We supply cleaning equipment to hospitals and want to add a mobile robot that disinfects rooms with UV-C light.
It will drive itself through empty patient rooms between discharges, so that night staff can work elsewhere.

1. We expect to sell 300 a year.
2. It drives at 0.7 m/s or more, climbs 1:12 ramps, and crosses 8 mm door sills from a standing start.
3. It can turn within a circle of 550 mm. It is no taller than 1,650 mm and no heavier than 65 kg.
4. It carries at least 160 W of UV-C lamps. Their direct light leaves in every direction, from 550 mm above the floor or lower up to at least 1,150 mm.
5. It runs for 2.5 hours on a charge with the lamps lit. It works at 37 V and draws 295 W on average at most.
6. It parks backward on our existing dock, whose two contacts are 32 mm apart, 117 mm above the floor, and give 42 V at 3 A.
7. Its stop button halts it from full speed within 0.3 m. The lamps go out, without relying on software, when that button is pressed or a person comes near.
8. It stays upright when pushed level at 1.3 m with a steady 15% of its weight.
9. It scans for obstacles at shin height over at least 240 degrees.
10. Staff use a touch screen that lies between 1.2 and 1.6 m above the floor.
11. It works indoors. Its covers are wiped with disinfectant every day, liquid spilt on it must not reach the electrics, and its own light must not spoil it.
12. Ward staff change a lamp without tools, and one person can wheel a dead robot away.

**Design reasoning**

**What the sill, the ramp and the push ask for**

I work with a mass of 57 kg, which is 559 N.

- Ramp: 559/12 = 47 N, plus about 11 N of rolling resistance, makes 58 N. On two wheels of 70 mm radius that is 2.0 N m each.
- Sill: a caster of 32.5 mm radius needs 0.87 of its load as level thrust to climb 8 mm.
- Push: 15% of the weight at 1,300 mm needs a support edge 0.15 × 1,300 = 195 mm from the centre of mass, whatever the robot weighs.

The push conflicts with the turning circle. Casters trail by 24 mm, so the front swivels would have to stand 219 mm ahead. With the wheels' swing they would sweep about 578 mm, against the 550 allowed. I keep the circle, because the robot must pass between bed and wall. That leaves a shortfall on the push, so fixed feet must be added, clear of sills, ramps and the dock; as it leans before they touch, how far beyond 195 mm they stand, and whether the circle still holds them, has to be worked out.

**Choices that shape the robot**

| Choice | Taken | Rejected, and why |
|---|---|---|
| Drive wheels | Sprung, between four rigid casters | Rigid: with the front casters on an 8 mm sill, the frame rises 4.7 mm at the axle and the tyres lose the floor |
| Suspension arm | Across the robot | Along it: 76 N of sill thrust per wheel, 47 mm below a pivot 152 mm away, would shift each tyre's load by 23 N |
| Motor | Direct-drive hub | Geared: the hub motor has the torque already, and a gearbox would resist being wheeled by hand |
| Lamps | Six of 30 W | Five give 150 W, short of 160 |
| Lamp column | Fluted, with reflectors | Slim post with free tubes: the light that goes inward is lost |
| Scanner slot | Six spacers behind the scanner | Posts round the rim would stand in the scan |

**Keeping 132 N on each tyre**

The spring has 3 mm wire, a 23 mm mean diameter and seven coils, which gives 9.7 N/mm. Fitted at 47 mm from 65 free, it pushes with 175 N. It acts 95 mm from the pivot and the wheel 152.5 mm, so the tyre gets 109 N. The unit's own weight brings that to about 132 N.

The casters carry the other 295 N. Driving forward, the front pair has about 175 N and needs 152 N of thrust at the sill. The tyres grip with 2 × 132 × 0.7 = 185 N on a dry floor. Each motor then gives 5.3 N m, above its rated 3.5 but half its 10.5 peak. On a wet floor, at friction 0.3, the grip is 79 N: enough for the ramp, not for the sill from rest.

The wheel rises about 10.5 mm to a rubber buffer and sinks 7 mm to a shoulder screw. Two dowels set each arm's clevis on the floor plate, one in a hole and one in a slot, so the wheel's toe holds although the dowels' distance may stray.

**A scanner that looks under the tower**

The floor plate, 8 mm steel, carries eight posts and the lidar deck. Above that is an open slot, then the top deck, four risers and the column. The lidar stands 160 mm ahead of the axis and sees 270 degrees. Spacers and cables cross the slot inside a black core that stays in its blind quarter.

The spacers carry the whole tower. An 84 N push at 1.3 m gives 89 N m at the slot. Over the 216 mm between the front and rear spacers, that is about 205 N in each of two M6 screws.

**Six tubes that light every side**

Each tube stands in a flute of a 187 mm aluminium extrusion, in front of a bright reflector. It shines out over about 150 degrees, so every direction sees two or three tubes. Bare glass shows from 455 to 1,294 mm.

The column's ends are faced to 938 ± 0.1 mm, because they set the tubes' 1.4 mm of end float. To change a tube, staff turn it a quarter, draw it outward and lower it through a slot in the head's floor.

**Power, and two ways to cut it**

The bought pack holds 37 V × 20.8 Ah = 770 Wh. Of 295 W, the lamps take 180 and the 12 V electronics about 50, which leaves 65 for conversion losses and driving.

The stop button has two contacts. One brakes the motors through the driver, and a relay follows. The other drops the lamp relay and the inverter. Presence sensors clear a hardware latch that does the same to the lamps. The robot's own travel would trip these sensors, so they are bridged while it moves and for 2.5 s after. Only lidar and depth camera, which rely on software, would then watch for people, so the bridge also drops the lamp relay and the inverter: the lamps burn only where the robot stands. A timer on the control board holds them off while the sensors then watch the room; how long it must run has to be tested.

When unpowered, the drive relay shorts the motor windings. A toggle in the rear shell opens them, so that a dead robot rolls.

Head wiring and upper lamp leads rise inside the column. Each motor cable has a free bend and a tie. Rear-shell leads have plugs and enough length to draw the shell off.

**Pieces at 300 a year**

| Pieces | Material | Process and what it asks |
|---|---|---|
| Floor plate, decks, foot plate | Steel S235 | Laser cut, tapped; dowel holes milled in one set-up |
| Top plate | Aluminium 6061-T6 | Laser cut, tapped |
| Tray, straps, lidar bracket | Steel S235 | Laser cut and bent from 2 mm |
| Posts, risers, spacers | Steel 11SMnPb30 | Turned |
| Arms, clevises | Aluminium 6061-T6 | Milled; one arm serves both sides |
| Wheel drums, covers | Aluminium 6061-T6 | Turned; all seats in one chucking |
| Motor shafts | Steel C45 | Turned, milled, ground |
| Shaft clamps | Steel S355 | Laser cut |
| Springs | Spring steel | Coiled |
| Spring seats; runners, contact block | Acetal | Turned; sawn or milled |
| Dock contacts | Brass C260 | Laser cut, nickel plated |
| Lower shells, skirts, seam strips, head shell and floor | ABS | Injection moulded for their lugs and seats; each needs draft |
| Dome, collar, wheel arches, lower liner | ABS | Vacuum formed, routed; one-sided tools |
| Upper liner; camera stub | ABS | Laser cut; turned |
| Windows, light ring | Acrylic | Laser cut; ring bent hot; all annealed, as alcohol in disinfectants crazes stressed acrylic |
| Column | Aluminium 6063-T6 | Extruded, ends faced |
| Reflectors | Aluminium 1050-H14 | Laser cut, rolled |
| Collar gasket | Foam | Die cut |
| Control board | FR4 | Etched, reflowed |

Stators, magnet rings, tyres, bearings, casters, battery, lamps, holders, sensors and other electronics are bought.

**Building from the floor up**

Motors go into their arms, and the arms under the floor plate. Casters, tray, battery and decks follow. The column arrives with reflectors and lower holders fitted; dome and collar are lowered over it. Then come the head floor, upper holders, tubes and head shell, and last the lower covers. For service, the battery slides out backward once the rear shell, the skirt that shares its screws and one strap are off.

**Verdicts**

The model below still lacks the feet, brakes, contact strip, drop sensors, larger battery and lower grip; each holds up its release.

| Target | Verdict |
|---|---|
| 300 a year | Processes chosen for it; not costed |
| 0.7 m/s | Met: 0.8 |
| 1:12 ramp | Met: 2.0 of 3.5 N m rated |
| 8 mm sill from rest | Met dry as drawn, 152 of 185 N, but 8 kg more on the casters would ask for 192, so the springs must then press the tyres harder; missed wet, where it needs a run-up: will the buyer accept that? |
| 550 mm circle | Met as drawn: about 458, over the swinging casters; to be checked again with the feet and the contact strip |
| 1,650 mm, 65 kg | Met: 1,462 mm, 57 kg, which leaves 8 kg for the parts still lacking |
| 160 W, light from 550 to 1,150 mm all round | Met: 180 W, 455 to 1,294 mm |
| 2.5 h at 295 W | To be tested; 770/295 = 2.6 h with a new pack, but too little once that has lost 5%, so a larger one must be chosen |
| Dock | Met: 32 mm apart, 117 mm up; its 42 V and 3 A go to a charge port fused at 5 A |
| Stop in 0.3 m | On the level, to be tested: braking alone takes 0.21 m dry, 0.23 wet. Missed down a 1:12 ramp: 0.6 s after the button the relay only shorts the windings, and it creeps off at an estimated 0.2 m/s, until it has the brakes asked for below. From full speed it would not even have stopped by then, as 86 - 47 + 11 = 50 N takes 0.9 s. So ramps are marked in its map, and down them the computer keeps it to 0.3 m/s: in the wet, with no help from rolling resistance, 57 × 0.3/(79 - 47) = 0.53 s to stop, over 0.08 m |
| Lamps out without software | Met for the button. For a person who comes near: at rest, four sensors of 110 degrees cover all round, but how far off they trip isn't shown and must be measured; met while driving and for 2.5 s after because the lamps are out; how long the sensors must watch before the lamps relight is to be tested |
| 15% push | Missed: an estimated 38 N, or 7%, at the stop button tips it forward |
| 240 degree scan | Met: 270, through a slot 248 to 274 mm above the floor |
| Screen height | Met: glass from 1,327 to 1,418 mm |
| Wiping, spills, UV-C | To be tested; painted covers, a gasket and two drains at the column's foot |
| Lamp change without tools | Met: a quarter turn by hand frees the tube, and its 22 mm caps pass the head's 30 mm slots |
| Wheeled away when dead | To be tested; an estimated 10 N with the toggle set and the brakes released. A sill takes about 152 N, which would tip it if pushed at the head, so a lower grip has to be worked out |

There are three more gaps to close. There is no parking brake, so an unpowered robot creeps down a 1:12 ramp at an estimated 0.2 m/s. Both drive wheels need spring-applied brakes with a hand release: 47 × 0.07/2 = 1.65 N m each only balances the ramp, so twice that, 3.3 N m. There is no bumper. A contact strip round the base and feet, with a gap for the dock, must trip the stop circuit; its push has to be tested. There are no drop sensors, so stairs must be kept out of its map. Sensors that see an edge farther off than it takes to stop must trip that circuit too.

design.py (build123d, millimetres) builds the pieces and their assembly, and ends with product, the parts list, where each made piece names the folder of its shop programs. Its other words: bodies: what moves as one, the first standing still; joins: how the copies of a body hold; joints: a tree, each at 0 in the pose drawn; stops: copies that meet at the end of a range; rolls: how it runs on the floor; springs: their two ends; cables: drawn only; order: each copy with the way it comes from, and how far; show: about six seconds of the product at work; along: threaded on before the wire is fixed; yearly: how many are made in a year; spec: the ratings, loads, sizes and flows of such a product; drives: what moves each axis; tolerances: datums, sizes and fits that matter, by piece. Part 1 of 4:

FILE: design.py
"""Autonomous UV-C disinfection robot: round base on two sprung hub motors and four casters, six tubes in a fluted column, display head.

The front faces -y and the robot's left is +x. Angles round the upright axis count from the front toward +x.
"""

import functools
import math

from build123d import *


# ---- Levels above the floor
HEIGHT = 1462
SKIRT_Z = 66
PLATE, FLOOR_T = 6, 8  # the decks and the floor plate
PLATE_TOP = 108
PLATE_Z = PLATE_TOP - FLOOR_T
SHELL_TOP = 248
LIDAR_DECK_TOP = 245
LIDAR_DECK_Z = LIDAR_DECK_TOP - PLATE
TOP_DECK_Z = 276
TOP_DECK_TOP = TOP_DECK_Z + PLATE
DOME_Z = 299
FOOT_TOP = 410
FOOT_Z = FOOT_TOP - PLATE
HEAD_Z = 1294
HEAD_TOP = 1424

# ---- Lower shells, seam strips and skirts
BASE_R = 215
WALL = 3
SHELL_R = BASE_R - WALL
SHELL_H = SHELL_TOP - PLATE_TOP
SEAM = 0.4
SEAM_ANGLE = 55
SIDE_ANGLE = 90 - SEAM_ANGLE
SEAM_ANGLES = (SEAM_ANGLE, 180 - SEAM_ANGLE, 180 + SEAM_ANGLE, -SEAM_ANGLE)
RIM_BEVEL = 1.8
STRIP_W, STRIP_H = 22, 115
WING_W, WING_T, WING_LAP = 6, 2, 2
DIP, DIP_HALF, RAMP_HALF, RAMP_R = 15, 59, 96, 30  # the skirt steps down beside each drive wheel
SKIRT_H, SKIRT_CHIN, SKIRT_TUCK = PLATE_TOP - SKIRT_Z, 8, 2
DRAFT = 0.55
LUG_R, LUG_W, LUG_T, LUG_CHEEK, LUG_H, SKIRT_LUG_T = 200, 16, 4.4, 2.2, 22, 2
END_LUGS, SIDE_LUGS = (-42, -15, 15, 42), (-28, 28)
FACET_FOOT, FACET_LEAN = 84, 8.5  # the flat that carries the sensor window
WINDOW_TOP, WINDOW_T, WINDOW_LEDGE = 47.5, 1.5, 2.5
WINDOW_SIDE = ((56, 0), (33, -26), (0, -47))
WINDOW_CORNER, WINDOW_TIP = 5, 30
SONAR_X, SONAR_Z, SONAR_D, SONAR_SEAT, SONAR_FIT, SONAR_BACK = 70, 75, 19, 192, 0.4, 8
INLET_Z, INLET_D, INLET_PAD, INLET_FACE = 75, 16, 30, 213
RELEASE_AT, RELEASE_D, RELEASE_CUP, RELEASE_FACE = (-36, 44), 12, 34, 190  # the brake release lies in a cup, out of the way of knocks
RELEASE_BODY, RELEASE_BUSH, RELEASE_LEVER, RELEASE_THROW = (37, 33, 20), 8, 17, 10
LEVER_BALL, LEVER_AT = 6, RELEASE_BUSH - 2
VENT_X, VENT_Z, VENT_SIZE = range(-54, 55, 18), (104, 112, 120), (14, 3)

# ---- Lidar slot, light ring, dome and collar
LINER_R, LINER_WALL, LINER_FRONT, LINER_HOLE = 211.5, 2.7, 202.5, 74
CEILING_R, CEILING_T = 214, 2
CORE_H = TOP_DECK_Z - CEILING_T - LIDAR_DECK_TOP
CORE_PLAN = ((32, -116), (160, 12), (160, 80), (75, 165))  # in the lidar's blind quarter
CORE_CORNER, CORE_DRAFT, CORE_RIM, FORM_R = 28, 8, 14, 3
LINER_SCREW_AT = ((100, -68), (135, 128))
RING_H, RING_T = 21, 5
GASKET_T, GASKET_SQUEEZE = DOME_Z - TOP_DECK_Z - RING_H, 1
DOME_WALL = 2.8
DOME_H = FOOT_TOP + DOME_WALL - DOME_Z
DOME_CENTRE = 31  # the dome is part of a sphere of the base's radius, centred this far under its rim
DOME_SHOULDER, DOME_OPENING, DOME_SCREW_R = 6, 104, 130
UPSTAND_R, UPSTAND_H, UPSTAND_SLOPE = 113, 6, 50  # under the collar: it turns what drains from there outward
COLLAR_Z = DOME_Z + DOME_H + SEAM
COLLAR_WALL, COLLAR_STANDOFF = 2.7, 17
COLLAR_FLOOR = FOOT_TOP + COLLAR_STANDOFF + COLLAR_WALL - COLLAR_Z
COLLAR_R, COLLAR_RIM, COLLAR_RIDGE, COLLAR_WELL, COLLAR_SCREW_R = 156, 155, (126, 28), 113, 100
DRAIN_D, DRAIN_R = 5, 114  # one behind the ridge, one behind the column
COLLAR_GASKET_R, COLLAR_GASKET_T, COLLAR_GRIP, STANDOFF_HOLE = 108, 3, 0.3, 7

# ---- Column and lamps
LAMPS = 6
PITCH = 360 / LAMPS
LAMP_R, LAMP_Z = 85, 440
TUBE_D, TUBE_L = 19, 894.6  # 30 W quartz tube, IEC 60081 length between cap faces
CAP_D, CAP_L, PIN_PITCH, PIN_D, PIN_L = 22, 15, 12.7, 2.4, 7.1  # IEC 60061 G13
LAMP_SLOT, LAMP_NOTCH, LAMP_SLOT_END = 30, 28, 115  # in the head's floor and the top plate; they also pass a T8 tube of 26 with caps of 25.8
LAMP_FLOAT, LAMP_OUT = 1.4, 23.5  # end float, and the way outward that frees a tube from its holders
HOLDER_D, HOLDER_H, HOLDER_EAR, HOLDER_PITCH, HOLDER_ENTRY = 24, 20, 2, 34, 3
CLIP, CLIP_T, CLIP_PINCH = (3, PIN_L + 1), 0.4, 0.2  # a holder's contact spring: width and height, strip, and how much narrower than a pin
HOLDER_LIFT = LAMP_Z - HOLDER_H - FOOT_TOP  # the lower holders stand clear of the foot plate, with their slots above the collar's floor
TOP_PLATE_TOP = round(LAMP_Z + TUBE_L + LAMP_FLOAT) + HOLDER_H - HOLDER_EAR
TOP_PLATE_Z = TOP_PLATE_TOP - PLATE
COLUMN_L = TOP_PLATE_Z - FOOT_TOP
COLUMN_BAND = 0.1  # on its length, each way: the ends are faced, as they set the tubes' end float
LAND = 93.5  # from the axis to each flat face
FLUTE_AT, FLUTE_R = 97, 29
COLUMN_WALL = 3
LIP_IN, LIP_AT = 1.5, 90  # the lips that keep the reflectors
PORT_R, PORT_BOSS, PORT_DEPTH = 87, 11, 24
REFLECTOR_T, REFLECTOR_R, REFLECTOR_ARC, REFLECTOR_L = 0.5, FLUTE_R - 0.15, 150, COLUMN_L - 1.5

# ---- Head
HEAD_R, HEAD_DRAFT = 141, 1.1
HEAD_H = HEAD_TOP - HEAD_Z
CROWN_R, SHOULDER_Z, HIP = 110, 104, 7
CHIN_Z = 30  # a seam here lets the chin leave the mould with the head's floor
CHIN_BACK, CHIN_LEAN = -50, 3
CHIN_ROWS = ((0, 0), (5, 0.02), (9.5, 0.07), (13, 0.17), (15, 0.32), (16.5, 0.5), (18.3, 0.68), (21.2, 0.84), (25.3, 0.95), (CHIN_Z, 1))  # height, share of the pod
POD_FRONT, FACE_LEAN, POD_BLEND, POD_CORNER = 169, 29, 72, 5
POD_LOW, POD_HIGH = (95, 3, 50, 35), (95, 25, 20, 22)  # half width, flare, reach of the cheek, reach of the blend
GLASS, GLASS_R, GLASS_T, GLASS_UP, GLASS_GAP = (178, 104), 7, 1.1, 56, 0.5
PANEL, PANEL_GAP = (164, 97, 3), 0.5  # 7 inch 1024 x 600 module with a narrow border
NOSE_W, NOSE_H, NOSE_FRONT, NOSE_CORNER, PIR_Z, PIR_HOLE = 32, 26, 158, 4, 8.5, 10
SERVICE_PORT, RESET_HOLE, PORT_Z = (69, 8, 2.6), (60, 2.4), 25.5
SIDE_PIR_Z, SIDE_PIR_D = 60, 14
REAR_PIR_UP = 8  # a third one looks backward from under the stop button
STUB_D, STUB_H, STUB_EDGE, STUB_GLASS, STUB_GLASS_T = 64, HEIGHT - HEAD_TOP, 0.8, 56, 2
STUB_SEAT, GLUE_PLAY = STUB_GLASS + 0.4, 0.3
STUB_BORE, STUB_WEB, STUB_SCREW_R, STUB_PILOT, STUB_PILOT_DEPTH, LENS_HOLE, CAMERA_PITCH = 46, 5, 27.5, 2.3, 12, 15, 24
EMITTER_R, EMITTER_D, EMITTER_HOLE = 16, 5, 6  # the camera's infrared LEDs, each screened from the lens in a hole of its own
BACK_Y, BACK_Z, BACK_LEAN, BUTTON_UP = 135, 50, 2, 36  # the flat for the buttons
STOP_X, STOP_D, POWER_X, POWER_D = -10, 22, 23, 16  # IEC 60947-5-1 panel holes
CUP_D, CUP_WALL, CUP_DEPTH = 9, 2, 2  # the screws of the head's floor lie in shallow cups
CUP_TOP = CUP_DEPTH + CUP_WALL
HANGER_R, HANGER_L = 102, TOP_PLATE_Z - HEAD_Z - CUP_TOP  # the floor hangs under the top plate, at each land of the column
RIM_LIP, RIM_PLAY = 1.4, 0.2  # the floor's edge lies in a rebate of the shell, whose ledge takes the grip of a hand
GATE_FLAT = 0.6  # on the floor's edge, at the back: it keeps the gate's vestige off the shell
COVE = WALL / 2  # the radius of the inside corners between the head's walls
PILLAR_R, PILLAR_L, PILLAR_EAR = 122, 40, 20  # the shell stands on the top plate's four ears
BOSS_Z = TOP_PLATE_TOP + PILLAR_L - HEAD_Z
SPEAKER_X, SPEAKER, SPEAKER_PITCH = 122, (56, 26, 16), 66

# ---- Drive wheels and casters
TRACK, WHEEL_D, TYRE_W, TYRE_SHOULDER = 345, 140, 40, 9
TYRE_GROOVE, TYRE_GROOVE_D = 1.5, 124  # round the outer wall, under the shoulder: its width and depth, and its inner edge
AXLE_Z = WHEEL_D / 2
CASTER_D, CASTER_W, CASTER_TRAIL = 65, 30, 24
CASTER_AT = ((78, -141), (92, 146))  # the rear pair stands either side of the battery's way out
FORK_W, FORK_T, FORK_TOP, RACE_D, RACE_H, CASTER_BOLT, STEM_D, STEM_L = 42, 2.5, 86, 42, 8, 8, 12, 30

# ---- Charging contacts
BLOCK, BLOCK_FACE, BLOCK_SCREW = (80, 24, 18), 214, (34, 197)
CONTACT, CONTACT_X, CONTACT_SUNK, CONTACT_R, CONTACT_GAP, CONTACT_SCREW_L = (26, 12, 4), 16, 2.5, 3.5, 0.3, 35
NUT_POCKET = (12, 7.2, 3.5)  # holds by its flats the nut that makes contact and screw one stud: no plastic lies between faces that carry the current

# ---- Hub motor, along its axis from the middle of the tyre, outward
DRUM_D, DRUM_RIM, DRUM_FLOOR, DRUM_CROWN, CROWN_D = 116, -18, 15, 26, 40
MAGNET_D, MAGNET_FIT, MAGNET_BORE, MAGNET_Z, MAGNETS = 102, 0.09, 91, (-9, 11), 20  # shrunk into the drum
MAGNET_T, MAGNET_GAP = 2, 1.5  # sintered NdFeB N42H; the rest of the ring is the steel that closes their flux
RING_SCREW_Z, RING_SCREW_L = sum(MAGNET_Z) / 2, 6  # a set screw under the tyre keeps the ring when the drum is hot
STATOR_D, STATOR_Z, YOKE_D, TEETH, TOOTH_W = 90, (-8, 10), 56, 18, 6.5
COIL_R, COIL_W = (28.5, 42), (9.4, 13.4)  # 67 turns of 0.63 wire on each tooth; the coil widens outward with its slots
OUTER_BEARING, INNER_BEARING = (12, 28, 8, 17.1), (15, 32, 9, 20.4)  # ISO 15: 6001 and 6002; bore, outside, width, inner ring
DRUM_SEAT, COVER_SEAT = OUTER_BEARING[1] - 0.02, INNER_BEARING[1] - 0.02  # N7: the outer rings turn, so they are pressed in, up to a shoulder
OUTER_JOURNAL, INNER_JOURNAL = OUTER_BEARING[0] - 0.02, INNER_BEARING[0] - 0.02  # g6: the inner rings stand still under their load, and slide on by hand
END_FLOAT = 0.2  # each bearing locates the wheel one way, against its shoulder on the shaft
SEAL, SEAL_FIT = (15, 24, 4), 0.15  # DIN 3760
COVER_Z, COVER_T, COVER_BOSS, COVER_SCREW_R, COVER_SCREWS = -16, 4, 40, 54.5, 6
COVER_END, COVER_BEVEL = COVER_Z - INNER_BEARING[2] - 1 - SEAL[2], 5  # the bevel clears the floor plate at full bump
SHAFT_SEAT, SHAFT_COLLAR, SHAFT_BORE, SHAFT_FLATS = 17, 20, 8, 13
SHAFT_PORT, PORT_AT, SLEEVE_T = (9, 6), -12, 0.5  # two slots through the collar: the phases leave by the upper, the sensors' cores by the lower
STATOR_SEAT, SHANK_D, SHANK_Z = SHAFT_SEAT + 0.03, INNER_BEARING[0] - 0.2, COVER_END - 2  # r6; bearing and seal slide over the shank to their seat
KEY, KEY_AT, KEY_DEPTH = (5, 14), 1, 3  # DIN 6885 A 5 x 5 x 14
KEYWAY_W = KEY[0] - 0.03  # P9
HALL_Z, HALL_T, HALL_FOOT_R, HALL_PEG = -14.3, 1.2, 20, (3, 3)
HALL_FEET = [90, 225, 315]  # pegs in the stator time the Hall sensors, and fit one way only
HALL_STEP = 3 * 360 / TEETH  # every third tooth: with ten pairs of poles the sensors switch at 0, 240 and 120 electrical degrees
HALL_SOCKET, HALL_SOCKET_R = (10, 5, 3.8), 16
ENCODER, ENCODER_SPIGOT = (52, 36, 0.9), 0.8  # outside, bore, thickness; a spigot on the cover centres it

# ---- Suspension, from its pivot. Each arm lies across the robot and swings about an axis along the way it drives, so that neither driving nor
# braking changes the tyre's load. The arm's belly shows inside each drive wheel
PIVOT_X, PIVOT_Z = 20, 47
BUMP, DROOP = 4, 2.6  # the wheel rises 10.5 to the buffer, and 10 more before any metal meets; it sinks 7
ARM_X, ARM_W, ARM_SPAN = 115, 46, 116  # the arm's cross bar: its middle from the robot's, its width along the motor shaft, its length
ARM_REACH, AXLE_UP = ARM_X - PIVOT_X, AXLE_Z - PIVOT_Z
TAIL_W, ARM_EYE, ARM_CORNER, ARM_THROAT = 46, 12, 5, 12
ARM_TOP, SADDLE_W, CHANNEL_W = AXLE_UP + 6, 44, SHANK_D + 0.1
LEDGE_X, LEDGE_Z = 40, 25  # the spring stands at one end of the bar; buffer and droop screw meet a ledge at the other
PIVOT_D, BUSH, BUSH_FIT = 10, (12, 10, 18, 1), 0.04  # flanged bush: outside (s7), length, flange, its thickness
CLEVIS, CLEVIS_GAP, CLEVIS_ROOF, CLEVIS_SCREW_X, PIVOT_L = (74, 30), TAIL_W + 2 * BUSH[3] + 0.4, 25, 29, 60
PIVOT_HEAD_SEAT = (17, PIVOT_L - CLEVIS_GAP / 2 - 0.2)  # across, and from the middle
DOWEL, DOWEL_X, DOWEL_PLAY = (5, 12), 17, 0.02  # ISO 2338: two set each wheel's toe, one in a hole of the floor plate and one in a slot
DOWEL_SLOT = (7, DOWEL[0] + 2 * DOWEL_PLAY)  # along the line of the two, so that their distance may stray
LEAD_IN = 0.4
CLAMP, CLAMP_T, CLAMP_SCREW = (42, ARM_W), 8, (13.5, 14)
SPRING_D, SPRING_WIRE, SPRING_COILS, SPRING_FREE, POCKET_D, POCKET_Z = 26, 3, 7, 65, 29, 4
SEAT_FLANGE, SEAT_SPIGOT, SEAT_GRIP = (28, 2), (18, 10), (SPRING_D - 2 * SPRING_WIRE + 0.08, 3)  # the spring's end coil grips its seat
SPRING_L = PLATE_Z - SEAT_FLANGE[1] - PIVOT_Z - POCKET_Z
SPRING_AT = (LEDGE_X, -ARM_REACH)
BUFFER, BUFFER_AT = (20, 20), (-LEDGE_X, -104)
DROOP_AT, DROOP_D, DROOP_L = (-LEDGE_X, -84), 8, 60  # it comes from below, where a key reaches it
DROOP_SLOT, DROOP_SLOT_AT, DROOP_SEAT = (16, 9), (-LEDGE_X, -86), (16, -3)  # the seat of its head: across, and level
SHAFT_FLAT_Z = (ARM_X - ARM_W / 2 - 0.1 - TRACK / 2, ARM_X + ARM_W / 2 + 0.1 - TRACK / 2)
SHAFT_Z = (ARM_X - ARM_W / 2 - 4 - TRACK / 2, DRUM_FLOOR + OUTER_BEARING[2] - 0.5)

# ---- Chassis
FLOOR_R, WHEEL_WELL = 210, (135, 72)
ARCH_PLAN, ARCH_H, ARCH_WALL, ARCH_DRAFT, ARCH_CORNER = ((134, 70), (194, 70), (205, 22)), 58, 2, 4, 14  # the plan is its inside
ARCH_FLANGE, ARCH_R, ARCH_SCREW = (130, 85), 211, (170, 80)
LIDAR_DECK_R, TOP_DECK_R, FOOT_R, TOP_PLATE_R = 211.5, 200, 140, 112
POST_D, POST_EDGE, POST_TAP, POST_AT = 16, 0.5, 13, ((150, 95), (106, 170))
POST_L, RISER_L, RISER_AT = LIDAR_DECK_Z - PLATE_TOP, FOOT_Z - TOP_DECK_TOP, 85
SPACER_D, SPACER_L, SPACER_AT = 18, TOP_DECK_Z - LIDAR_DECK_TOP, ((30, -80), (128, 30), (58, 136))
TRUNK_HOLE, TRUNK_AT, RISER_HOLE_AT = 34, (52, 100), (0, 15)  # cable holes: power on the left, signals on the right, and the one in the column
MOTOR_HOLE, MOTOR_HOLE_AT = 22, (112, 80)
MOTOR_CABLE, MOTOR_CABLE_Z, MOTOR_TURN_X, MOTOR_LANES, CABLE_HOLDER_X = 7, 76, 54, (-4.5, 4.5), (83, -8)  # left, right
LEAD_HOLE, LOBE_R = 12, 62
FLUE_HOLE, FLUE_AT = 28, ((24, -24), (40, 26))  # the fan's air leaves up the column and through the head
DECK_EARTH_AT, FOOT_EARTH_AT, TERMINAL_T, BARREL_AT, BARREL_L = (70, 35), (116, 30), 0.8, 9, 10
SHEET, BEND_R = 2, 2
BATTERY, HANDLE, HANDLE_AT = (158, 240, 78), (50, 22, 20), (48, 28)
PAD, PAD_GAP, PAD_AT = (20, 25, 6), 4.4, (14, 36)  # foam between battery and straps, squeezed by a quarter: from the corner under the lip, and above the floor plate
TRAY_X, TRAY_LOW, TRAY_HIGH, TRAY_SHOULDER, TRAY_SCREW = BATTERY[0] / 2 + 8, 55, 114, (80, 105), (68, 95)
TRAY_HOLE = 13  # round the heads of the clevises' screws
RUNNER, RUNNER_H, RUNNER_PLAY, RUNNER_TAP = (25, 30), 20, 0.4, 12  # the battery slides out backward on two runners, over the contact block
RUNNER_X = TRAY_X - SHEET - BEND_R - RUNNER[0] / 2
RUNNER_LIP = BATTERY[0] / 2 + RUNNER_PLAY - RUNNER_X
BATTERY_Z = PLATE_TOP + SHEET + RUNNER_H
STRAP_W, STRAP_FOOT, STRAP_LIP, STRAP_SCREW = 40, 23, 28, (15, 11)
STRAP_Y, STRAP_H = BATTERY[1] / 2 + PAD_GAP, SHEET + RUNNER_H + BATTERY[2] + PAD_GAP
BRACKET_X, BRACKET_H, BRACKET_FLANGE, BRACKET_L, BRACKET_SCREW, BRACKET_TONGUE = 30, 35, 22, 48, (42, 13), (44, 43)

# ---- Electrics: case, screws and place, but for the lidar's head
LIDAR_Y, LIDAR_HOLE, LIDAR_D, LIDAR_BODY, LIDAR_HEAD, LIDAR_SCREW = -160, 56, 50, 34, 34, 15
LIDAR_Z = LIDAR_DECK_Z - BRACKET_H
DEPTH_CAMERA, DEPTH_Y, DEPTH_SCREW = (64, 16, 24), -194, 14
SIDE_UNIT_Z, SIDE_UNIT_SCREW = 181, (70, 30)  # the motor driver and the computer hang on the tray's walls
DRIVER, COMPUTER = (128, 97, 31), (128, 97, 40)
FUSE_BOX, FUSE_BOX_AT = (76, 38, 34), (0, -170)
RELAY, RELAY_EAR = (42, 28, 36), 20
DRIVE_RELAY_AT, LAMP_RELAY_AT = (122, 122), (112, 114)
CHARGE_DIODE, CHARGE_DIODE_AT = (44, 26, 18), (-118, 108, 90)
CONVERTER, CONVERTER_AT = (74, 58, 24), (0, -35)
INVERTER, INVERTER_AT = (124, 84, 48), (0, -28)
BALLAST, BALLAST_AT = (128, 40, 28), ((0, -160, 0), (0, -117, 0), (128, 0, 90))  # x, y, turn
ROUTER, ROUTER_AT = (66, 44, 22), (0, 166)
FAN, FAN_AT, FAN_SCREW, AIR_HOLE, FILTER = (60, 60, 25), (0, 52), 25, 56, (68, 4)
EAR, EAR_T, SOCKET_H = 6, 2, 4  # a case's screws stand this far beyond its ends
BOARD, BOARD_CORNER, BOARD_AT, BOARD_SCREW, BOARD_LIFT, PLUG_H = (70, 130, 1.6), 3, (-138, 0), (15, 60), 8, 7
SOCKET_ROWS = {29: ("supply", "computer", "battery", "sonars", "dock", "head", "stop"),
               -29: ("router", "fan", "light ring", "inverter", "lamp relay", "drive relay", "can")}
SOCKET_PITCH = 17
BOARD_SOCKETS = {name: (x, (len(row) // 2 - k) * SOCKET_PITCH) for x, row in SOCKET_ROWS.items() for k, name in enumerate(row)}
HEAD_BOARD, HEAD_BOARD_AT, HEAD_BOARD_SCREW, HEAD_BOARD_LIFT = (100, 60, 1.6), (0, -38), (45, 24), 25
LED_RING = (202, 208)


# ======== Helpers

BOTTOM = (Align.CENTER, Align.CENTER, Align.MIN)
TOP = (Align.CENTER, Align.CENTER, Align.MAX)
CLEAR = {3: 3.4, 4: 4.5, 5: 5.5, 6: 6.6, 12: 13}  # ISO 273 clearance holes
SUNK = {3: 6.72, 4: 8.96, 5: 11.2, 6: 13.44}  # ISO 10642 heads
THREAD_PITCH = {3: 0.5, 4: 0.7, 5: 0.8, 6: 1, 8: 1.25, 12: 1.75}
TAP_DRILL = {3: 2.5, 4: 3.3, 5: 4.2, 6: 5, 8: 6.8}
CLINCH_HOLE = 5.4  # for M4 self-clinching nuts
INSERT_HOLE = 5  # for M4 heat-set inserts


def sin(angle):
    return math.sin(math.radians(angle))


def cos(angle):
    return math.cos(math.radians(angle))


def tan(angle):
    return math.tan(math.radians(angle))


def polar(radius, angle):
    return radius * sin(angle), -radius * cos(angle)


def circle_of(radius, count, start=0.0):
    return [polar(radius, start + k * 360 / count) for k in range(count)]


def four(x, y, centre=(0, 0)):
    return [(centre[0] + a * x, centre[1] + b * y) for b in (-1, 1) for a in (1, -1)]


def both(points):
    return [(side * x, y) for x, y in points for side in (1, -1)]


def circles(piece, d):
    return piece.edges().filter_by(GeomType.CIRCLE).filter_by(lambda edge: abs(2 * edge.radius - d) < 0.01)


def ridges(solid, least=10):
    """The outside edges at which two faces meet at this angle or more."""
    found = []
    for edge in solid.edges():
        first, second = [face.normal_at(edge @ 0.5) for face in solid.faces() if edge in face.edges()]
        if first.get_angle(second) >= least and not solid.is_inside(edge @ 0.5 + (first - second).normalized() * 0.1):
            found.append(edge)
    return found


def turned(*profile):
    """A solid of revolution about Z from (radius, z) corners."""
    with BuildPart() as body:
        with BuildSketch(Plane.XZ):
            Polygon(*profile, align=None)
        revolve(axis=Axis.Z)
    return body.part


def sector(half_angle, reach=400):
    """The wedge about the front between two seams, less the seams' gap."""
    tip = -SEAM / 2 / sin(half_angle)
    x, y = polar(reach, half_angle)
    with BuildPart() as wedge:
        with BuildSketch():
            Polygon((0, tip), (-x, y + tip), (-x, -reach), (x, -reach), (x, y + tip), align=None)
        extrude(amount=reach, both=True)
    return wedge.part


# ======== Lower shells, seam strips and skirts: injection moulded, each drawn toward its own front. Their z = 0 is the floor plate's top.

FACET = Plane((0, -BASE_R, FACET_FOOT), x_dir=(1, 0, 0), z_dir=(0, -cos(FACET_LEAN), sin(FACET_LEAN)))


def shell_skin(inset=0.0, facet=False):
    """All that lies inside the shells' outer face, or inside their inner face."""
    rim = ((BASE_R, SHELL_H - RIM_BEVEL), (BASE_R - RIM_BEVEL, SHELL_H), (BASE_R - RIM_BEVEL, SHELL_H + 50))
    with BuildPart() as skin:
        add(turned((0, -80), (BASE_R - inset, -80), *(((BASE_R - inset, SHELL_H + 50),) if inset else rim), (0, SHELL_H + 50)))
        if facet:
            split(bisect_by=FACET.offset(-inset), keep=Keep.BOTTOM)
    return skin.part


def arch(width, height):
    """The round-topped outline of a seam strip, standing on z = 0."""
    with BuildSketch() as outline:
        with Locations((0, -width)):
            Rectangle(width, height + width / 2, align=(Align.CENTER, Align.MIN))
        with Locations((0, height - width / 2)):
            Circle(width / 2)
    return outline.sketch


def dip_line(lift=0.0):
    """All that lies above the joint between a side shell and its skirt."""
    with BuildSketch() as above:
        Polygon((-BASE_R, lift), (-RAMP_HALF, lift), (-DIP_HALF, lift - DIP), (DIP_HALF, lift - DIP), (RAMP_HALF, lift), (BASE_R, lift),
                (BASE_R, SHELL_H), (-BASE_R, SHELL_H), align=None)
        fillet([v for v in above.vertices() if abs(v.X) < BASE_R - 1], RAMP_R)
    return above.sketch


def lug_root(x):
    """The y at which a lug is wholly inside the wall."""
    return -math.sqrt((SHELL_R + 1) ** 2 - max(abs(x) - LUG_W / 2, 0) ** 2)


def shell_lug(angle, foot=LUG_T):
    """A foot with two cheeks. A shell's stands on the floor plate and takes a brass insert."""
    x, y = polar(LUG_R, angle)
    root, tip = lug_root(x), y + LUG_W / 2
    half, inner = LUG_W / 2, LUG_W / 2 - LUG_CHEEK
    with BuildPart() as lug:
        with BuildSketch(Plane.XZ.offset(-root)):
            with Locations((x, 0)):
                Polygon((-half, 0), (half, 0), (half, LUG_H), (inner, LUG_H), (inner, foot), (-inner, foot), (-inner, LUG_H), (-half, LUG_H),
                        align=None)
        extrude(amount=root - tip, taper=DRAFT)
        with BuildSketch(Plane.YZ):
            Polygon((root, -1), (tip, -1), (tip, foot + 1), (root, LUG_H - 1), align=None)
        extrude(amount=BASE_R, both=True, mode=Mode.INTERSECT)
        Cylinder(SHELL_R + 1, 2 * SHELL_H, mode=Mode.INTERSECT)
    return lug.part


def shell_panel(half_angle, lugs, facet=False, dip=False):
    with BuildPart() as panel:
        add(shell_skin(facet=facet))
        add(shell_skin(WALL, facet), mode=Mode.SUBTRACT)
        add(sector(half_angle), mode=Mode.INTERSECT)
        with BuildSketch(Plane.XZ):
            if dip:
                add(dip_line())
            else:
                Rectangle(2 * BASE_R, SHELL_H, align=(Align.CENTER, Align.MIN))
        extrude(amount=BASE_R + 1, mode=Mode.INTERSECT)
        for side in (1, -1):
            with BuildSketch(Plane.XZ.rotated((0, 0, side * half_angle))):
                add(arch(STRIP_W + 2 * SEAM, STRIP_H + SEAM))
            extrude(amount=BASE_R + 1, mode=Mode.SUBTRACT)
        add([shell_lug(angle) for angle in lugs])
    return panel.part


def insert_holes(angles):
    with BuildPart() as holes:
        with Locations(*[polar(LUG_R, angle) for angle in angles]):
            Cylinder(INSERT_HOLE / 2, 2 * LUG_H)
    return holes.part


def window_outline(grow=0.0):
    corner, side, tip = WINDOW_SIDE
    with BuildSketch() as outline:
        with BuildLine():
            ThreePointArc(corner, side, tip)
            ThreePointArc(tip, (-side[0], side[1]), (-corner[0], corner[1]))
            Line((-corner[0], corner[1]), corner)
        make_face()
        fillet(outline.vertices().group_by(Axis.Y)[-1], WINDOW_CORNER)
        fillet(outline.vertices().sort_by(Axis.Y)[0], WINDOW_TIP)
        if grow:
            offset(amount=grow)
    return outline.sketch


WINDOW = Plane(FACET.from_local_coords((0, WINDOW_TOP, -WINDOW_T)), x_dir=FACET.x_dir, z_dir=FACET.z_dir)


def window_seat():
    """The window's recess and the opening in its floor."""
    with BuildPart() as seat:
        with BuildSketch(WINDOW):
            add(window_outline(SEAM))
        extrude(amount=2 * WALL, dir=(0, -1, 0))
        with BuildSketch(WINDOW):
            add(window_outline(-WINDOW_LEDGE))
        extrude(amount=(WALL - WINDOW_T) / cos(FACET_LEAN), dir=(0, 1, 0))
    return seat.part


def make_front_shell(drilled=True):
    with BuildPart() as shell:
        add(shell_panel(SEAM_ANGLE, END_LUGS, facet=True))
        add(window_seat(), mode=Mode.SUBTRACT)
        if drilled:
            add(insert_holes(END_LUGS), mode=Mode.SUBTRACT)
    return shell.part


def make_window():
    with BuildPart() as pane:
        extrude(window_outline(), amount=WINDOW_T)
    return pane.part


def make_side_shell(drilled=True):
    with BuildPart() as shell:
        add(shell_panel(SIDE_ANGLE, SIDE_LUGS, dip=True))
        if drilled:
            add(insert_holes(SIDE_LUGS), mode=Mode.SUBTRACT)
    return shell.part


def rear_recesses():
    """The flat for the charging inlet and the cup for the brake release."""
    with BuildPart() as recesses:
        with BuildSketch(Plane.XZ.offset(INLET_FACE)):
            with Locations((0, INLET_Z)):
                Circle(INLET_PAD / 2 - WALL)
        extrude(amount=2 * WALL)
        with BuildSketch(Plane.XZ.offset(RELEASE_FACE)):
            with Locations(RELEASE_AT):
                Circle(RELEASE_CUP / 2)
        extrude(amount=BASE_R - RELEASE_FACE, taper=-2 * DRAFT)
    return recesses.part


def make_rear_shell(drilled=True):
    """With sleeves for two ultrasound sensors, the charging inlet, the brake release, vents and a notch for the dock contacts."""
    with BuildPart() as shell:
        with BuildSketch(Plane.XZ.offset(SONAR_SEAT)):
            with Locations(*both([(SONAR_X, SONAR_Z)])):
                Circle(SONAR_D / 2 + 2)
        extrude(amount=BASE_R - SONAR_SEAT, taper=-DRAFT)
        with BuildSketch(Plane.XZ.offset(INLET_FACE - WALL)):
            with Locations((0, INLET_Z)):
                Circle(INLET_PAD / 2)
        extrude(amount=WALL)
        with BuildSketch(Plane.XZ.offset(RELEASE_FACE - WALL)):
            with Locations(RELEASE_AT):
                Circle(RELEASE_CUP / 2 + 2)
        extrude(amount=BASE_R - RELEASE_FACE + WALL, taper=-2 * DRAFT)
        Cylinder(SHELL_R + 1, 2 * SHELL_H, mode=Mode.INTERSECT)
        add(shell_panel(SEAM_ANGLE, END_LUGS))
        add(rear_recesses(), mode=Mode.SUBTRACT)
        with BuildSketch(Plane.XZ.offset(SONAR_SEAT)):  # cored small, then drilled
            with Locations(*both([(SONAR_X, SONAR_Z)])):
                Circle(SONAR_D / 2 - (0 if drilled else 0.3))
        extrude(amount=BASE_R - SONAR_SEAT, taper=0 if drilled else 1, mode=Mode.SUBTRACT)
        with BuildSketch(Plane.XZ):
            with Locations((0, INLET_Z)):
                Circle(INLET_D / 2 + 0.1)
            with Locations(RELEASE_AT):
                Circle(RELEASE_D / 2 + 0.1)
            with Locations(*[(x, z) for x in VENT_X for z in VENT_Z]):
                SlotOverall(*VENT_SIZE)
            RectangleRounded(BLOCK[0] + 2, 2 * BLOCK[2] + 2, 1)
        extrude(amount=BASE_R + 1, mode=Mode.SUBTRACT)
        if drilled:
            add(insert_holes(END_LUGS), mode=Mode.SUBTRACT)
    return shell.part


def make_seam_strip(drilled=True):
    """Stands on the floor plate in the arch between two shells, and backs their edges with its wings."""
    with BuildPart() as strip:
        with BuildSketch():
            Circle(BASE_R)
            Circle(SHELL_R - 0.1, mode=Mode.SUBTRACT)
        extrude(amount=STRIP_H)
        with BuildSketch(Plane.XZ):
            add(arch(STRIP_W, STRIP_H))
        extrude(amount=BASE_R + 1, mode=Mode.INTERSECT)
        with BuildSketch():
            Circle(SHELL_R - 0.1)
            Circle(SHELL_R - 0.1 - WING_T, mode=Mode.SUBTRACT)
            with Locations(*both([(STRIP_W / 2 + (WING_W - WING_LAP) / 2, -SHELL_R)])):
                Rectangle(WING_W + WING_LAP, 4 * WALL, mode=Mode.INTERSECT)
        extrude(amount=STRIP_H - STRIP_W / 2)
        add(shell_lug(0))
        if drilled:
            add(insert_holes([0]), mode=Mode.SUBTRACT)
    return strip.part


def skirt_skin():
    """All that lies inside the skirts' outer face, which tucks in at the bottom."""
    return turned((0, -80), (BASE_R - SKIRT_TUCK, -80), (BASE_R - SKIRT_TUCK, -SKIRT_H), (BASE_R, SKIRT_CHIN - SKIRT_H), (BASE_R, 50), (0, 50))


def lug_underside(angle):
    """The level that a skirt's screw bears on."""
    x, y = polar(LUG_R, angle)
    return PLATE_Z + 0.05 - SKIRT_LUG_T + (y - lug_root(x)) * tan(DRAFT)


def skirt_band(half_angle, lugs, dip, drilled):
    low, high, bevel = -SKIRT_H, -SEAM, 0.15  # the bevel is the edges' draft
    with BuildPart() as band:
        add(turned((BASE_R, high), (SHELL_R, high - bevel), (SHELL_R, low + SKIRT_CHIN), (SHELL_R - SKIRT_TUCK, low + bevel),
                   (BASE_R - SKIRT_TUCK, low), (BASE_R, low + SKIRT_CHIN)))
        add(sector(half_angle), mode=Mode.INTERSECT)
        if dip:
            with BuildSketch(Plane.XZ.offset(BASE_R + 1)):
                add(dip_line(-SEAM))
            extrude(amount=BASE_R, dir=(0, 1, -tan(DRAFT)), mode=Mode.SUBTRACT)
        with Locations(Pos(0, 0, 0.05 - FLOOR_T) * Rot(0, 180, 0)):
            add([shell_lug(angle, SKIRT_LUG_T) for angle in lugs])
        if drilled:
            with Locations(*[polar(LUG_R, angle) for angle in lugs]):
                Cylinder(CLEAR[4] / 2, SKIRT_H, mode=Mode.SUBTRACT)
    return band.part


def make_end_skirt(drilled=True):
    return skirt_band(SEAM_ANGLE, END_LUGS, False, drilled)


def make_side_skirt(drilled=True):
    return skirt_band(SIDE_ANGLE, SIDE_LUGS, True, drilled)


# ======== Slot liners, light ring, dome and collar


def core_plan(inset=0.0):
    with BuildSketch() as plan:
        Polygon(*CORE_PLAN, *[(-x, y) for x, y in reversed(CORE_PLAN)], align=None)
        fillet(plan.vertices(), CORE_CORNER)
        if inset:
            offset(amount=-inset)
    return plan.sketch


def liner_form(inset=0.0):
    """All that lies under the lower liner's top face, or under its underside."""
    floor = LINER_WALL - inset
    with BuildPart() as form:
        with Locations((0, 0, floor)):
            Box(2 * BASE_R + 20, 2 * BASE_R + 20, 10, align=TOP)
        with BuildSketch(Plane.XY.offset(floor)):
            add(core_plan(inset * (1 - sin(CORE_DRAFT)) / cos(CORE_DRAFT)))
        extrude(amount=CORE_H - LINER_WALL, taper=CORE_DRAFT)
        root = [e for e in form.edges().filter_by_position(Axis.Z, floor - 0.01, floor + 0.01) if e.center().length < BASE_R]
        fillet(root, FORM_R + inset)
        fillet(form.edges().group_by(Axis.Z)[-1], FORM_R + LINER_WALL - inset)
    return form.part


def deck_outline(radius):
    """A disc with a flat behind the sensor window."""
    with BuildSketch() as outline:
        Circle(radius)
        with Locations((0, -LINER_FRONT)):
            Rectangle(2 * radius, radius, align=(Align.CENTER, Align.MAX), mode=Mode.SUBTRACT)
    return outline.sketch


def make_lower_liner():
    """The black floor of the lidar slot; its raised core hides the spacers and cables that cross the slot."""
    with BuildPart() as liner:
        add(liner_form())
        add(liner_form(LINER_WALL), mode=Mode.SUBTRACT)
        extrude(deck_outline(LINER_R), amount=2 * CORE_H, both=True, mode=Mode.INTERSECT)
        with BuildSketch():
            add(core_plan(CORE_RIM))
            with Locations((0, LIDAR_Y)):
                Circle(LINER_HOLE / 2)
            with Locations(*both(LINER_SCREW_AT)):
                Circle(CLEAR[3] / 2)
        extrude(amount=CORE_H, mode=Mode.SUBTRACT)
    return liner.part


def make_light_ring():
    with BuildPart() as ring:
        with BuildSketch():
            Circle(BASE_R)
            Circle(BASE_R - RING_T, mode=Mode.SUBTRACT)
        extrude(amount=RING_H)
    return ring.part


def under(section, inset):
    """The solid of revolution under a section that is drawn right across the axis, inset by a wall."""
    with BuildPart() as body:
        with BuildSketch(Plane.XZ):
            add(section)
            if inset:
                offset(amount=-inset)
            Rectangle(BASE_R + 50, 2 * BASE_R, align=(Align.MIN, Align.CENTER), mode=Mode.INTERSECT)
        revolve(axis=Axis.Z)
    return body.part


def dome_form(inset=0.0):
    """All that lies under the dome's outer face, or under its inner face: a zone of a sphere, with an upstand round the column."""
    top, foot = DOME_H - inset, UPSTAND_R - inset * tan(UPSTAND_SLOPE / 2)
    with BuildPart() as form:
        with Locations((0, 0, -DOME_CENTRE)):
            Sphere(BASE_R - inset)
        with Locations((0, 0, top)):
            Box(3 * BASE_R, 3 * BASE_R, DOME_H + 10, align=TOP, mode=Mode.INTERSECT)
        fillet(form.edges().group_by(Axis.Z)[-1], DOME_SHOULDER - inset)
        with Locations((0, 0, top)):
            Cone(foot, foot - UPSTAND_H / tan(UPSTAND_SLOPE), UPSTAND_H, align=BOTTOM)
        fillet(circles(form, 2 * foot), FORM_R + inset)
        fillet(form.edges().group_by(Axis.Z)[-1], FORM_R + DOME_WALL - inset)
    return form.part


def make_dome():
    """Its top flange, under the collar, is screwed to the column's foot plate."""
    with BuildPart() as dome:
        add(dome_form())
        split(bisect_by=Plane.XY)
        add(dome_form(DOME_WALL), mode=Mode.SUBTRACT)
        with BuildSketch():
            Circle(DOME_OPENING)
            with Locations(*circle_of(DOME_SCREW_R, LAMPS)):
                Circle(CLEAR[4] / 2)
        extrude(amount=DOME_H + UPSTAND_H, mode=Mode.SUBTRACT)
    return dome.part


def collar_form(inset=0.0):
    below = 10
    half = ((COLLAR_R + below * (COLLAR_R - COLLAR_RIDGE[0]) / COLLAR_RIDGE[1], -below), COLLAR_RIDGE, (COLLAR_WELL, COLLAR_FLOOR))
    with BuildSketch() as section:
        Polygon(*half, *[(-r, z) for r, z in reversed(half)], align=None)
        fillet(section.vertices().group_by(Axis.Y)[-1], FORM_R + COLLAR_WALL)
        fillet([v for v in section.vertices() if abs(abs(v.X) - COLLAR_WELL) < 0.01], FORM_R)
    return under(section.sketch, inset)


def column_outline(grow=0.0):
    """Six flat lands with a round flute between each two."""
    with BuildSketch() as outline:
        RegularPolygon(LAND + grow, LAMPS, major_radius=False, rotation=PITCH / 2)
        with Locations(*circle_of(FLUTE_AT, LAMPS)):
            Circle(FLUTE_R - grow, mode=Mode.SUBTRACT)
    return outline.sketch


def column_opening():
    """The hole in the collar and in the head's floor: it clears the lands, lips and reflectors."""
    with BuildSketch() as opening:
        RegularPolygon(LAND + 0.7, LAMPS, major_radius=False, rotation=PITCH / 2)
        with Locations(*circle_of(FLUTE_AT, LAMPS)):
            Circle(FLUTE_R - LIP_IN - 0.7, mode=Mode.SUBTRACT)
        fillet(opening.vertices(), 1.6)
    return opening.sketch


def make_collar():
    """What is spilt into its dish drains on to the dome's flange, and leaves by the seam between the two."""
    with BuildPart() as collar:
        add(collar_form())
        split(bisect_by=Plane.XY)
        add(collar_form(COLLAR_WALL), mode=Mode.SUBTRACT)
        Cylinder(COLLAR_RIM, 4 * COLLAR_RIDGE[1], mode=Mode.INTERSECT)
        with BuildSketch():
            add(column_opening())
            with Locations(*circle_of(LAMP_R, LAMPS)):
                Circle(HOLDER_D / 2 + 0.5)
            with Locations(*circle_of(COLLAR_SCREW_R, LAMPS, PITCH / 2)):
                Circle(CLEAR[3] / 2)
            with Locations(*circle_of(DRAIN_R, 2)):
                Circle(DRAIN_D / 2)
        extrude(amount=COLLAR_RIDGE[1], mode=Mode.SUBTRACT)
    return collar.part


GASKET_HOLES = ((HOLDER_D - 2 * COLLAR_GRIP, circle_of(LAMP_R, LAMPS)), (STANDOFF_HOLE, circle_of(COLLAR_SCREW_R, LAMPS, PITCH / 2)))


def gasket_opening():
    with BuildSketch() as opening:
        RegularPolygon(LAND - COLLAR_GRIP, LAMPS, major_radius=False, rotation=PITCH / 2)
        with Locations(*circle_of(FLUTE_AT, LAMPS)):
            Circle(REFLECTOR_R - REFLECTOR_T + COLLAR_GRIP, mode=Mode.SUBTRACT)
        fillet(opening.vertices(), 0.5)
    return opening.sketch


def make_collar_gasket():
    """Stuck under the collar's floor."""
    with BuildPart() as gasket:
        with BuildSketch():
            Circle(COLLAR_GASKET_R)
            add(gasket_opening(), mode=Mode.SUBTRACT)
            for d, places in GASKET_HOLES:
                with Locations(*places):
                    Circle(d / 2, mode=Mode.SUBTRACT)
        extrude(amount=COLLAR_GASKET_T)
    return gasket.part


# ======== Column and lamps
# A tube is changed without tools, with the head on: a quarter turn, outward through its holders' slots, its foot lifted over
# the collar's ridge and swung out beside the dome, then down out of the slot in the head's floor.


def column_section():
    """The extrusion: a hollow star with a lip at each edge of a flute and a screw port behind each land."""
    with BuildSketch() as lips:
        Circle(FLUTE_R + 1)
        Circle(FLUTE_R - LIP_IN, mode=Mode.SUBTRACT)
        with Locations((0, FLUTE_AT - LIP_AT)):
            Rectangle(4 * FLUTE_R, FLUTE_R, align=(Align.CENTER, Align.MAX), mode=Mode.INTERSECT)
    with BuildSketch() as section:
        add(column_outline())
        add(column_outline(-COLUMN_WALL), mode=Mode.SUBTRACT)
        with Locations(*[Rot(0, 0, k * PITCH) * Pos(0, -FLUTE_AT) for k in range(LAMPS)]):
            add(lips.sketch)
        with Locations(*circle_of(PORT_R, LAMPS, PITCH / 2)):
            Circle(PORT_BOSS / 2)
            Circle(TAP_DRILL[6] / 2, mode=Mode.SUBTRACT)
        RegularPolygon(LAND, LAMPS, major_radius=False, rotation=PITCH / 2, mode=Mode.INTERSECT)
        Circle(LIP_AT + 5.8, mode=Mode.INTERSECT)
    return section.sketch


def make_column():
    with BuildPart() as column:
        extrude(column_section(), amount=COLUMN_L)
        with Locations(*[(x, y, z) for x, y in circle_of(PORT_R, LAMPS, PITCH / 2) for z in (0, COLUMN_L)]):
            Cylinder(6 / 2, 2 * PORT_DEPTH, mode=Mode.SUBTRACT)
    return column.part


def make_reflector():
    """Bright aluminium, rolled to the flute and slid in behind its lips."""
    with BuildPart() as reflector:
        with BuildSketch():
            Circle(REFLECTOR_R)
            Circle(REFLECTOR_R - REFLECTOR_T, mode=Mode.SUBTRACT)
            x, y = polar(2 * FLUTE_R, 180 - REFLECTOR_ARC / 2)
            Polygon((0, 0), (x, y), (0, 4 * FLUTE_R), (-x, y), align=None, mode=Mode.INTERSECT)
        extrude(amount=REFLECTOR_L)
    return reflector.part


def make_uv_tube():
    with BuildPart() as tube:
        with Locations((0, 0, CAP_L)):
            Cylinder(TUBE_D / 2, TUBE_L - 2 * CAP_L, align=BOTTOM)
    return tube.part


def make_lamp_cap():
    with BuildPart() as cap:
        Cylinder(CAP_D / 2, CAP_L, align=BOTTOM)
        chamfer(cap.edges().filter_by(GeomType.CIRCLE), 1)
        with Locations(*both([(PIN_PITCH / 2, 0)])):
            Cylinder(PIN_D / 2, PIN_L, align=TOP)
    return cap.part


# ======== Head: two mouldings, drawn upright. Their z = 0 is the head's underside.

FACE = Plane((0, -POD_FRONT, CHIN_Z), x_dir=(1, 0, 0), z_dir=(0, -cos(FACE_LEAN), sin(FACE_LEAN)))
SCREEN = Plane(FACE.from_local_coords((0, GLASS_UP, -GLASS_T)), x_dir=FACE.x_dir, z_dir=FACE.z_dir)
BACK = Plane((0, BACK_Y, BACK_Z), x_dir=(-1, 0, 0), z_dir=(0, cos(BACK_LEAN), sin(BACK_LEAN)))
PILLARS = circle_of(PILLAR_R, 4, 45)
HANGERS = circle_of(HANGER_R, LAMPS, PITCH / 2)
STUB_SCREWS, EMITTERS = circle_of(STUB_SCREW_R, 3), circle_of(EMITTER_R, 4, 45)


def drum_radius(z):
    """Widest at the head's underside; the chin tapers the other way."""
    return HEAD_R - (z - CHIN_Z) * tan(HEAD_DRAFT)


FLOOR_RIM = drum_radius(WALL) - RIM_LIP - RIM_PLAY
FLOOR_BACK = FLOOR_RIM - GATE_FLAT


def pod_curves(z, inset):
    """Poles of the display pod's front, corner and cheek at height z; the cheek runs out into the drum."""
    def at(level, half, flare, cheek, blend):
        front = POD_FRONT - (level - CHIN_Z) * tan(FACE_LEAN) - inset / cos(FACE_LEAN)
        lean, edge = Vector(sin(flare), cos(flare)), Vector(half - inset, POD_CORNER - front)
        flat, end = Vector(edge.X - POD_CORNER, -front), Vector(polar(drum_radius(level) - inset, POD_BLEND))
        return [[Vector(flat.X * k / 3, -front) for k in (-3, -1, 1, 3)],
                [flat, flat + Vector(POD_CORNER / 2, 0), edge - lean * POD_CORNER / 2, edge],
                [edge, edge + lean * cheek, end - Vector(cos(POD_BLEND), sin(POD_BLEND)) * blend, end]]
    up = (z - CHIN_Z) / (HEAD_H - CHIN_Z)
    return [[p + (q - p) * up for p, q in zip(low, high)] for low, high in zip(at(CHIN_Z, *POD_LOW), at(HEAD_H, *POD_HIGH))]


def drum_curves(radius):
    """Poles of the three arcs of the bare drum that lie behind the pod's curves."""
    curves = []
    for a, b in ((-28, 28), (28, 34), (34, POD_BLEND)):
        handle, first, last = 4 / 3 * tan((b - a) / 4) * radius, Vector(polar(radius, a)), Vector(polar(radius, b))
        curves.append([first, first + Vector(cos(a), sin(a)) * handle, last - Vector(cos(b), sin(b)) * handle, last])
    return curves


def head_plan(z, curves, drum=True):
    """A level section of the head: these curves in front, and behind them the drum or a plain cut."""
    end = curves[-1][-1]
    with BuildSketch(Plane.XY.offset(z)) as plan:
        with BuildLine():
            for poles in curves + [[Vector(-p.X, p.Y) for p in poles] for poles in curves[1:]]:
                Bezier(*poles)
            if drum:
                ThreePointArc(end, (0, end.length), (-end.X, end.Y))
            else:
                Line(end, (-end.X, end.Y))
        make_face()
    return plan.sketch

def chin_side(grow=0.0):
    """All that lies in front of and under the seam between the head's shell and its chin."""
    with BuildPart() as region:
        with BuildSketch(Plane.YZ):
            Polygon((-250, -40), (CHIN_BACK + grow + (CHIN_Z + 40) * tan(CHIN_LEAN), -40), (CHIN_BACK + grow, CHIN_Z + grow), (-250, CHIN_Z + grow),
                    align=None)
        extrude(amount=250, both=True)
    return region.part


@functools.cache
def head_form(inset=0.0):
    """All that lies inside the head shell's outer face, or inside its inner face, whose corners are coved."""
    slope = (drum_radius(SHOULDER_Z) - CROWN_R) / (HEAD_H - SHOULDER_Z)
    crown = CROWN_R - inset * (math.hypot(1, slope) - slope)
    top = HEAD_H + 1
    with BuildPart() as roof:
        for z in (-10, HEAD_H - inset):
            with BuildSketch(Plane.XY.offset(z)):
                r = crown + slope * (HEAD_H - inset - z)
                x, y = polar(r, 90 - HIP)  # a cone behind, two hips that close in toward the display
                nose = (x - 2 * HEAD_R * sin(HIP), y - 2 * HEAD_R * cos(HIP))
                with BuildLine():
                    ThreePointArc((x, y), (0, r), (-x, y))
                    Polyline((-x, y), (-nose[0], nose[1]), nose, (x, y))
                make_face()
        loft(ruled=True)
        fillet(roof.edges().group_by(Axis.Z)[-1], 5 - inset)
    with BuildPart() as back:
        with BuildSketch(Plane.YZ):
            y, z = BACK_Y - inset / cos(BACK_LEAN) + inset * tan(BACK_LEAN), BACK_Z - inset
            Polygon((y, z), (y + 20, z - 20), (y + 20, top), (y - (top - z) * tan(BACK_LEAN), top), align=None)
        extrude(amount=HEAD_R, both=True)
    with BuildPart() as form:
        loft([head_plan(z, pod_curves(z, inset)) for z in (-inset, top)], ruled=True)
        add(roof.part, mode=Mode.INTERSECT)
        add(back.part, mode=Mode.SUBTRACT)
        if inset:
            fillet([edge for edge in ridges(form.part) if edge.center().Z > 0], COVE)
    return form.part


def screen_seat(reach=0.0):
    """The recess for the cover glass and the opening for the panel behind it, both drawn level toward the front."""
    climb = (WALL - GLASS_T) * tan(FACE_LEAN)  # of a level edge, through the leaning ledge
    with BuildPart() as seat:
        with BuildSketch(SCREEN):
            with Locations((0, 0.3)):
                RectangleRounded(GLASS[0] + 2 * GLASS_GAP, GLASS[1] + 2 * GLASS_GAP + 0.6, GLASS_R)
        extrude(amount=WALL + reach, dir=(0, -1, 0))
        with BuildSketch(SCREEN):
            with Locations((0, -climb / 2)):
                RectangleRounded(PANEL[0] + 2 * PANEL_GAP, PANEL[1] + 2 * PANEL_GAP + climb, 1)
        extrude(amount=WALL, dir=(0, 1, 0))
    return seat.part


def crown_holes():
    with BuildPart() as holes:
        with BuildSketch(Plane.XY.offset(HEAD_H)):
            Circle(STUB_BORE / 2 - 5)
            with Locations(*STUB_SCREWS):
                Circle(CLEAR[3] / 2)
        extrude(amount=-WALL)
    return holes.part


def head_room():
    """The inside of the head shell with the rebate for its floor, less the bosses for its four pillars."""
    with BuildPart() as bosses:
        with BuildSketch(Plane.XY.offset(BOSS_Z)):
            with Locations(*PILLARS):
                Circle(4.5)
                Circle(INSERT_HOLE / 2, mode=Mode.SUBTRACT)
        extrude(amount=HEAD_H - BOSS_Z, taper=-DRAFT)
    with BuildPart() as room:
        add(head_form(WALL))
        Cone(drum_radius(0) - RIM_LIP, drum_radius(WALL + RIM_PLAY) - RIM_LIP, WALL + RIM_PLAY, align=BOTTOM)
        add(bosses.part, mode=Mode.SUBTRACT)
    return room.part


def make_head_shell(drilled=True):
    with BuildPart() as shell:
        add(head_form())
        add(head_room(), mode=Mode.SUBTRACT)
        add([chin_side(), screen_seat(), crown_holes()], mode=Mode.SUBTRACT)
        if drilled:
            with BuildSketch(BACK):
                for x, d in ((STOP_X, STOP_D), (POWER_X, POWER_D)):
                    with Locations((x, BUTTON_UP)):
                        Circle(d / 2 + 0.15)
                with Locations((0, REAR_PIR_UP)):
                    Circle(PIR_HOLE / 2)
            extrude(amount=2 * WALL, both=True, mode=Mode.SUBTRACT)
            with BuildSketch(Plane.YZ):
                with Locations((0, SIDE_PIR_Z)):
                    Circle(PIR_HOLE / 2)
            extrude(amount=2 * HEAD_R, both=True, mode=Mode.SUBTRACT)
    return shell.part


def chin_curves(z, share, inset=0.0):
    """Poles of the chin's front, corner and cheek at height z, this share of the way from the drum to the pod."""
    pairs = zip(drum_curves(drum_radius(2 * CHIN_Z - z) - inset), pod_curves(CHIN_Z, inset))
    return [[p + (q - p) * share for p, q in zip(*pair)] for pair in pairs]


def nose_plan(corner, inset=0.0):
    with BuildSketch(Plane.XY.offset(inset)) as plan:
        with Locations((0, inset - NOSE_FRONT)):
            RectangleRounded(NOSE_W - 2 * inset, 50, corner, align=(Align.CENTER, Align.MIN))
    return plan.sketch


@functools.cache
def chin_form():
    """All that lies inside the chin's outer face, with the nose that holds the presence sensor."""
    with BuildPart() as form:
        loft([head_plan(z, chin_curves(z, share), drum=False) for z, share in CHIN_ROWS])
        extrude(nose_plan(NOSE_CORNER), amount=NOSE_H, taper=-DRAFT)
    return form.part


@functools.cache
def chin_room():
    """All that lies inside the chin's inner face, which meets the floor in a cove."""
    def row(z, share):
        curves = chin_curves(z, share, WALL)
        curves = [[Vector(-p.X, p.Y) for p in reversed(poles)] for poles in reversed(curves[1:])] + curves
        outline = Wire([*(Edge.make_bezier(*poles) for poles in curves), Edge.make_line(curves[-1][-1], curves[0][0])])
        return Pos(0, 0, z + WALL * 2 / 3) * Face(outline)
    with BuildPart() as room:
        loft([row(*r) for r in CHIN_ROWS])
        extrude(nose_plan(NOSE_CORNER / 2, WALL), amount=NOSE_H, taper=-DRAFT)
        Box(4 * HEAD_R, 4 * HEAD_R, 2 * WALL, mode=Mode.SUBTRACT)
        fillet([edge for edge in room.edges().group_by(Axis.Z)[0] if edge.center().Y < CHIN_BACK], COVE)
    return room.part


def chin_ports(reach=0.0):
    """The presence sensor's hole, the micro-USB service port and the reset hole."""
    with BuildPart() as ports:
        with BuildSketch(Plane.XZ.offset(NOSE_FRONT - WALL - COVE)):
            with Locations((0, PIR_Z)):
                Circle(PIR_HOLE / 2)
            with Locations((SERVICE_PORT[0], PORT_Z)):
                SlotOverall(*SERVICE_PORT[1:])
            with Locations((RESET_HOLE[0], PORT_Z)):
                Circle(RESET_HOLE[1] / 2)
        extrude(amount=POD_FRONT - NOSE_FRONT + 2 * WALL + COVE + reach)
    return ports.part


def lamp_slots(width, first, last):
    """A slot outward from each flute, between two distances from the axis."""
    with BuildSketch() as slots:
        with PolarLocations((first + last) / 2, LAMPS, 90):
            SlotCenterToCenter(last - first, width)
    return slots.sketch


def floor_openings():
    with BuildSketch() as openings:
        add(column_opening())
        add(lamp_slots(LAMP_SLOT, FLUTE_AT - FLUTE_R, LAMP_SLOT_END))
        fillet([v for v in openings.vertices() if math.hypot(v.X, v.Y) < LAMP_R], 1.6)
        with Locations(*PILLARS):  # the shell's screws are reached through these
            Circle(CUP_D / 2)
        with Locations((SPEAKER_X, 0)):  # the speaker's grille and screws
            with GridLocations(0, 6, 1, 8):
                SlotOverall(16, 2.5)
            with GridLocations(0, SPEAKER_PITCH, 1, 2):
                Circle(CLEAR[3] / 2)
    return openings.sketch


def floor_disc():
    """The plate of the head's floor, with a flat for the gate and a cup for each screw."""
    with BuildPart() as disc:
        Cylinder(FLOOR_RIM, WALL, align=BOTTOM)
        split(bisect_by=Plane.XZ.offset(-FLOOR_BACK))
        with Locations(*HANGERS):
            Cone(CUP_D / 2 + CUP_WALL + 0.2, CUP_D / 2 + CUP_WALL, CUP_TOP, align=BOTTOM)
    return disc.part


def floor_holes():
    with BuildPart() as holes:
        extrude(floor_openings(), amount=WALL)
        with Locations(*HANGERS):
            Cone(CUP_D / 2 + 0.2, CUP_D / 2, CUP_DEPTH, align=BOTTOM)
            Cylinder(CLEAR[4] / 2, CUP_TOP, align=BOTTOM)
    return holes.part


def make_head_floor():
    """Closes the head round the column, and rises in front as the chin under the display."""
    with BuildPart() as floor:
        add(chin_form())
        add(chin_room(), mode=Mode.SUBTRACT)
        add(chin_side(-SEAM), mode=Mode.INTERSECT)
        add(floor_disc())
        add([floor_holes(), chin_ports()], mode=Mode.SUBTRACT)
    return floor.part


def make_stub():
    """The turret of the ceiling camera."""
    r, bore, glass, web = STUB_D / 2, STUB_BORE / 2, STUB_SEAT / 2, STUB_H - STUB_GLASS_T
    with BuildPart() as stub:
        add(turned((bore, 0), (r, 0), (r, STUB_H - STUB_EDGE), (r - STUB_EDGE, STUB_H), (glass, STUB_H), (glass, web), (LENS_HOLE / 2, web),
                   (LENS_HOLE / 2, web - STUB_WEB), (bore, web - STUB_WEB)))
        with Locations(*STUB_SCREWS):
            Cylinder(STUB_PILOT / 2, STUB_PILOT_DEPTH, align=BOTTOM, mode=Mode.SUBTRACT)
        with Locations(*[(side * CAMERA_PITCH / 2, 0, web) for side in (1, -1)]):
            CounterSinkHole(CLEAR[3] / 2, SUNK[3] / 2, STUB_WEB, counter_sink_angle=90)
        with Locations(*[(x, y, web) for x, y in EMITTERS]):
            Hole(EMITTER_HOLE / 2, STUB_WEB)
    return stub.part


def make_stub_glass():
    with BuildPart() as glass:
        Cylinder(STUB_GLASS / 2, STUB_GLASS_T, align=BOTTOM)
    return glass.part


def make_display():
    with BuildPart() as display:
        with BuildSketch():
            RectangleRounded(*GLASS, GLASS_R)
        extrude(amount=GLASS_T)
        with BuildSketch():
            RectangleRounded(*PANEL[:2], 1)
        extrude(amount=-PANEL[2])
        with Locations((0, 0, -PANEL[2])):
            Box(30, 8, 4, align=TOP)  # the socket for the ribbon
    return display.part
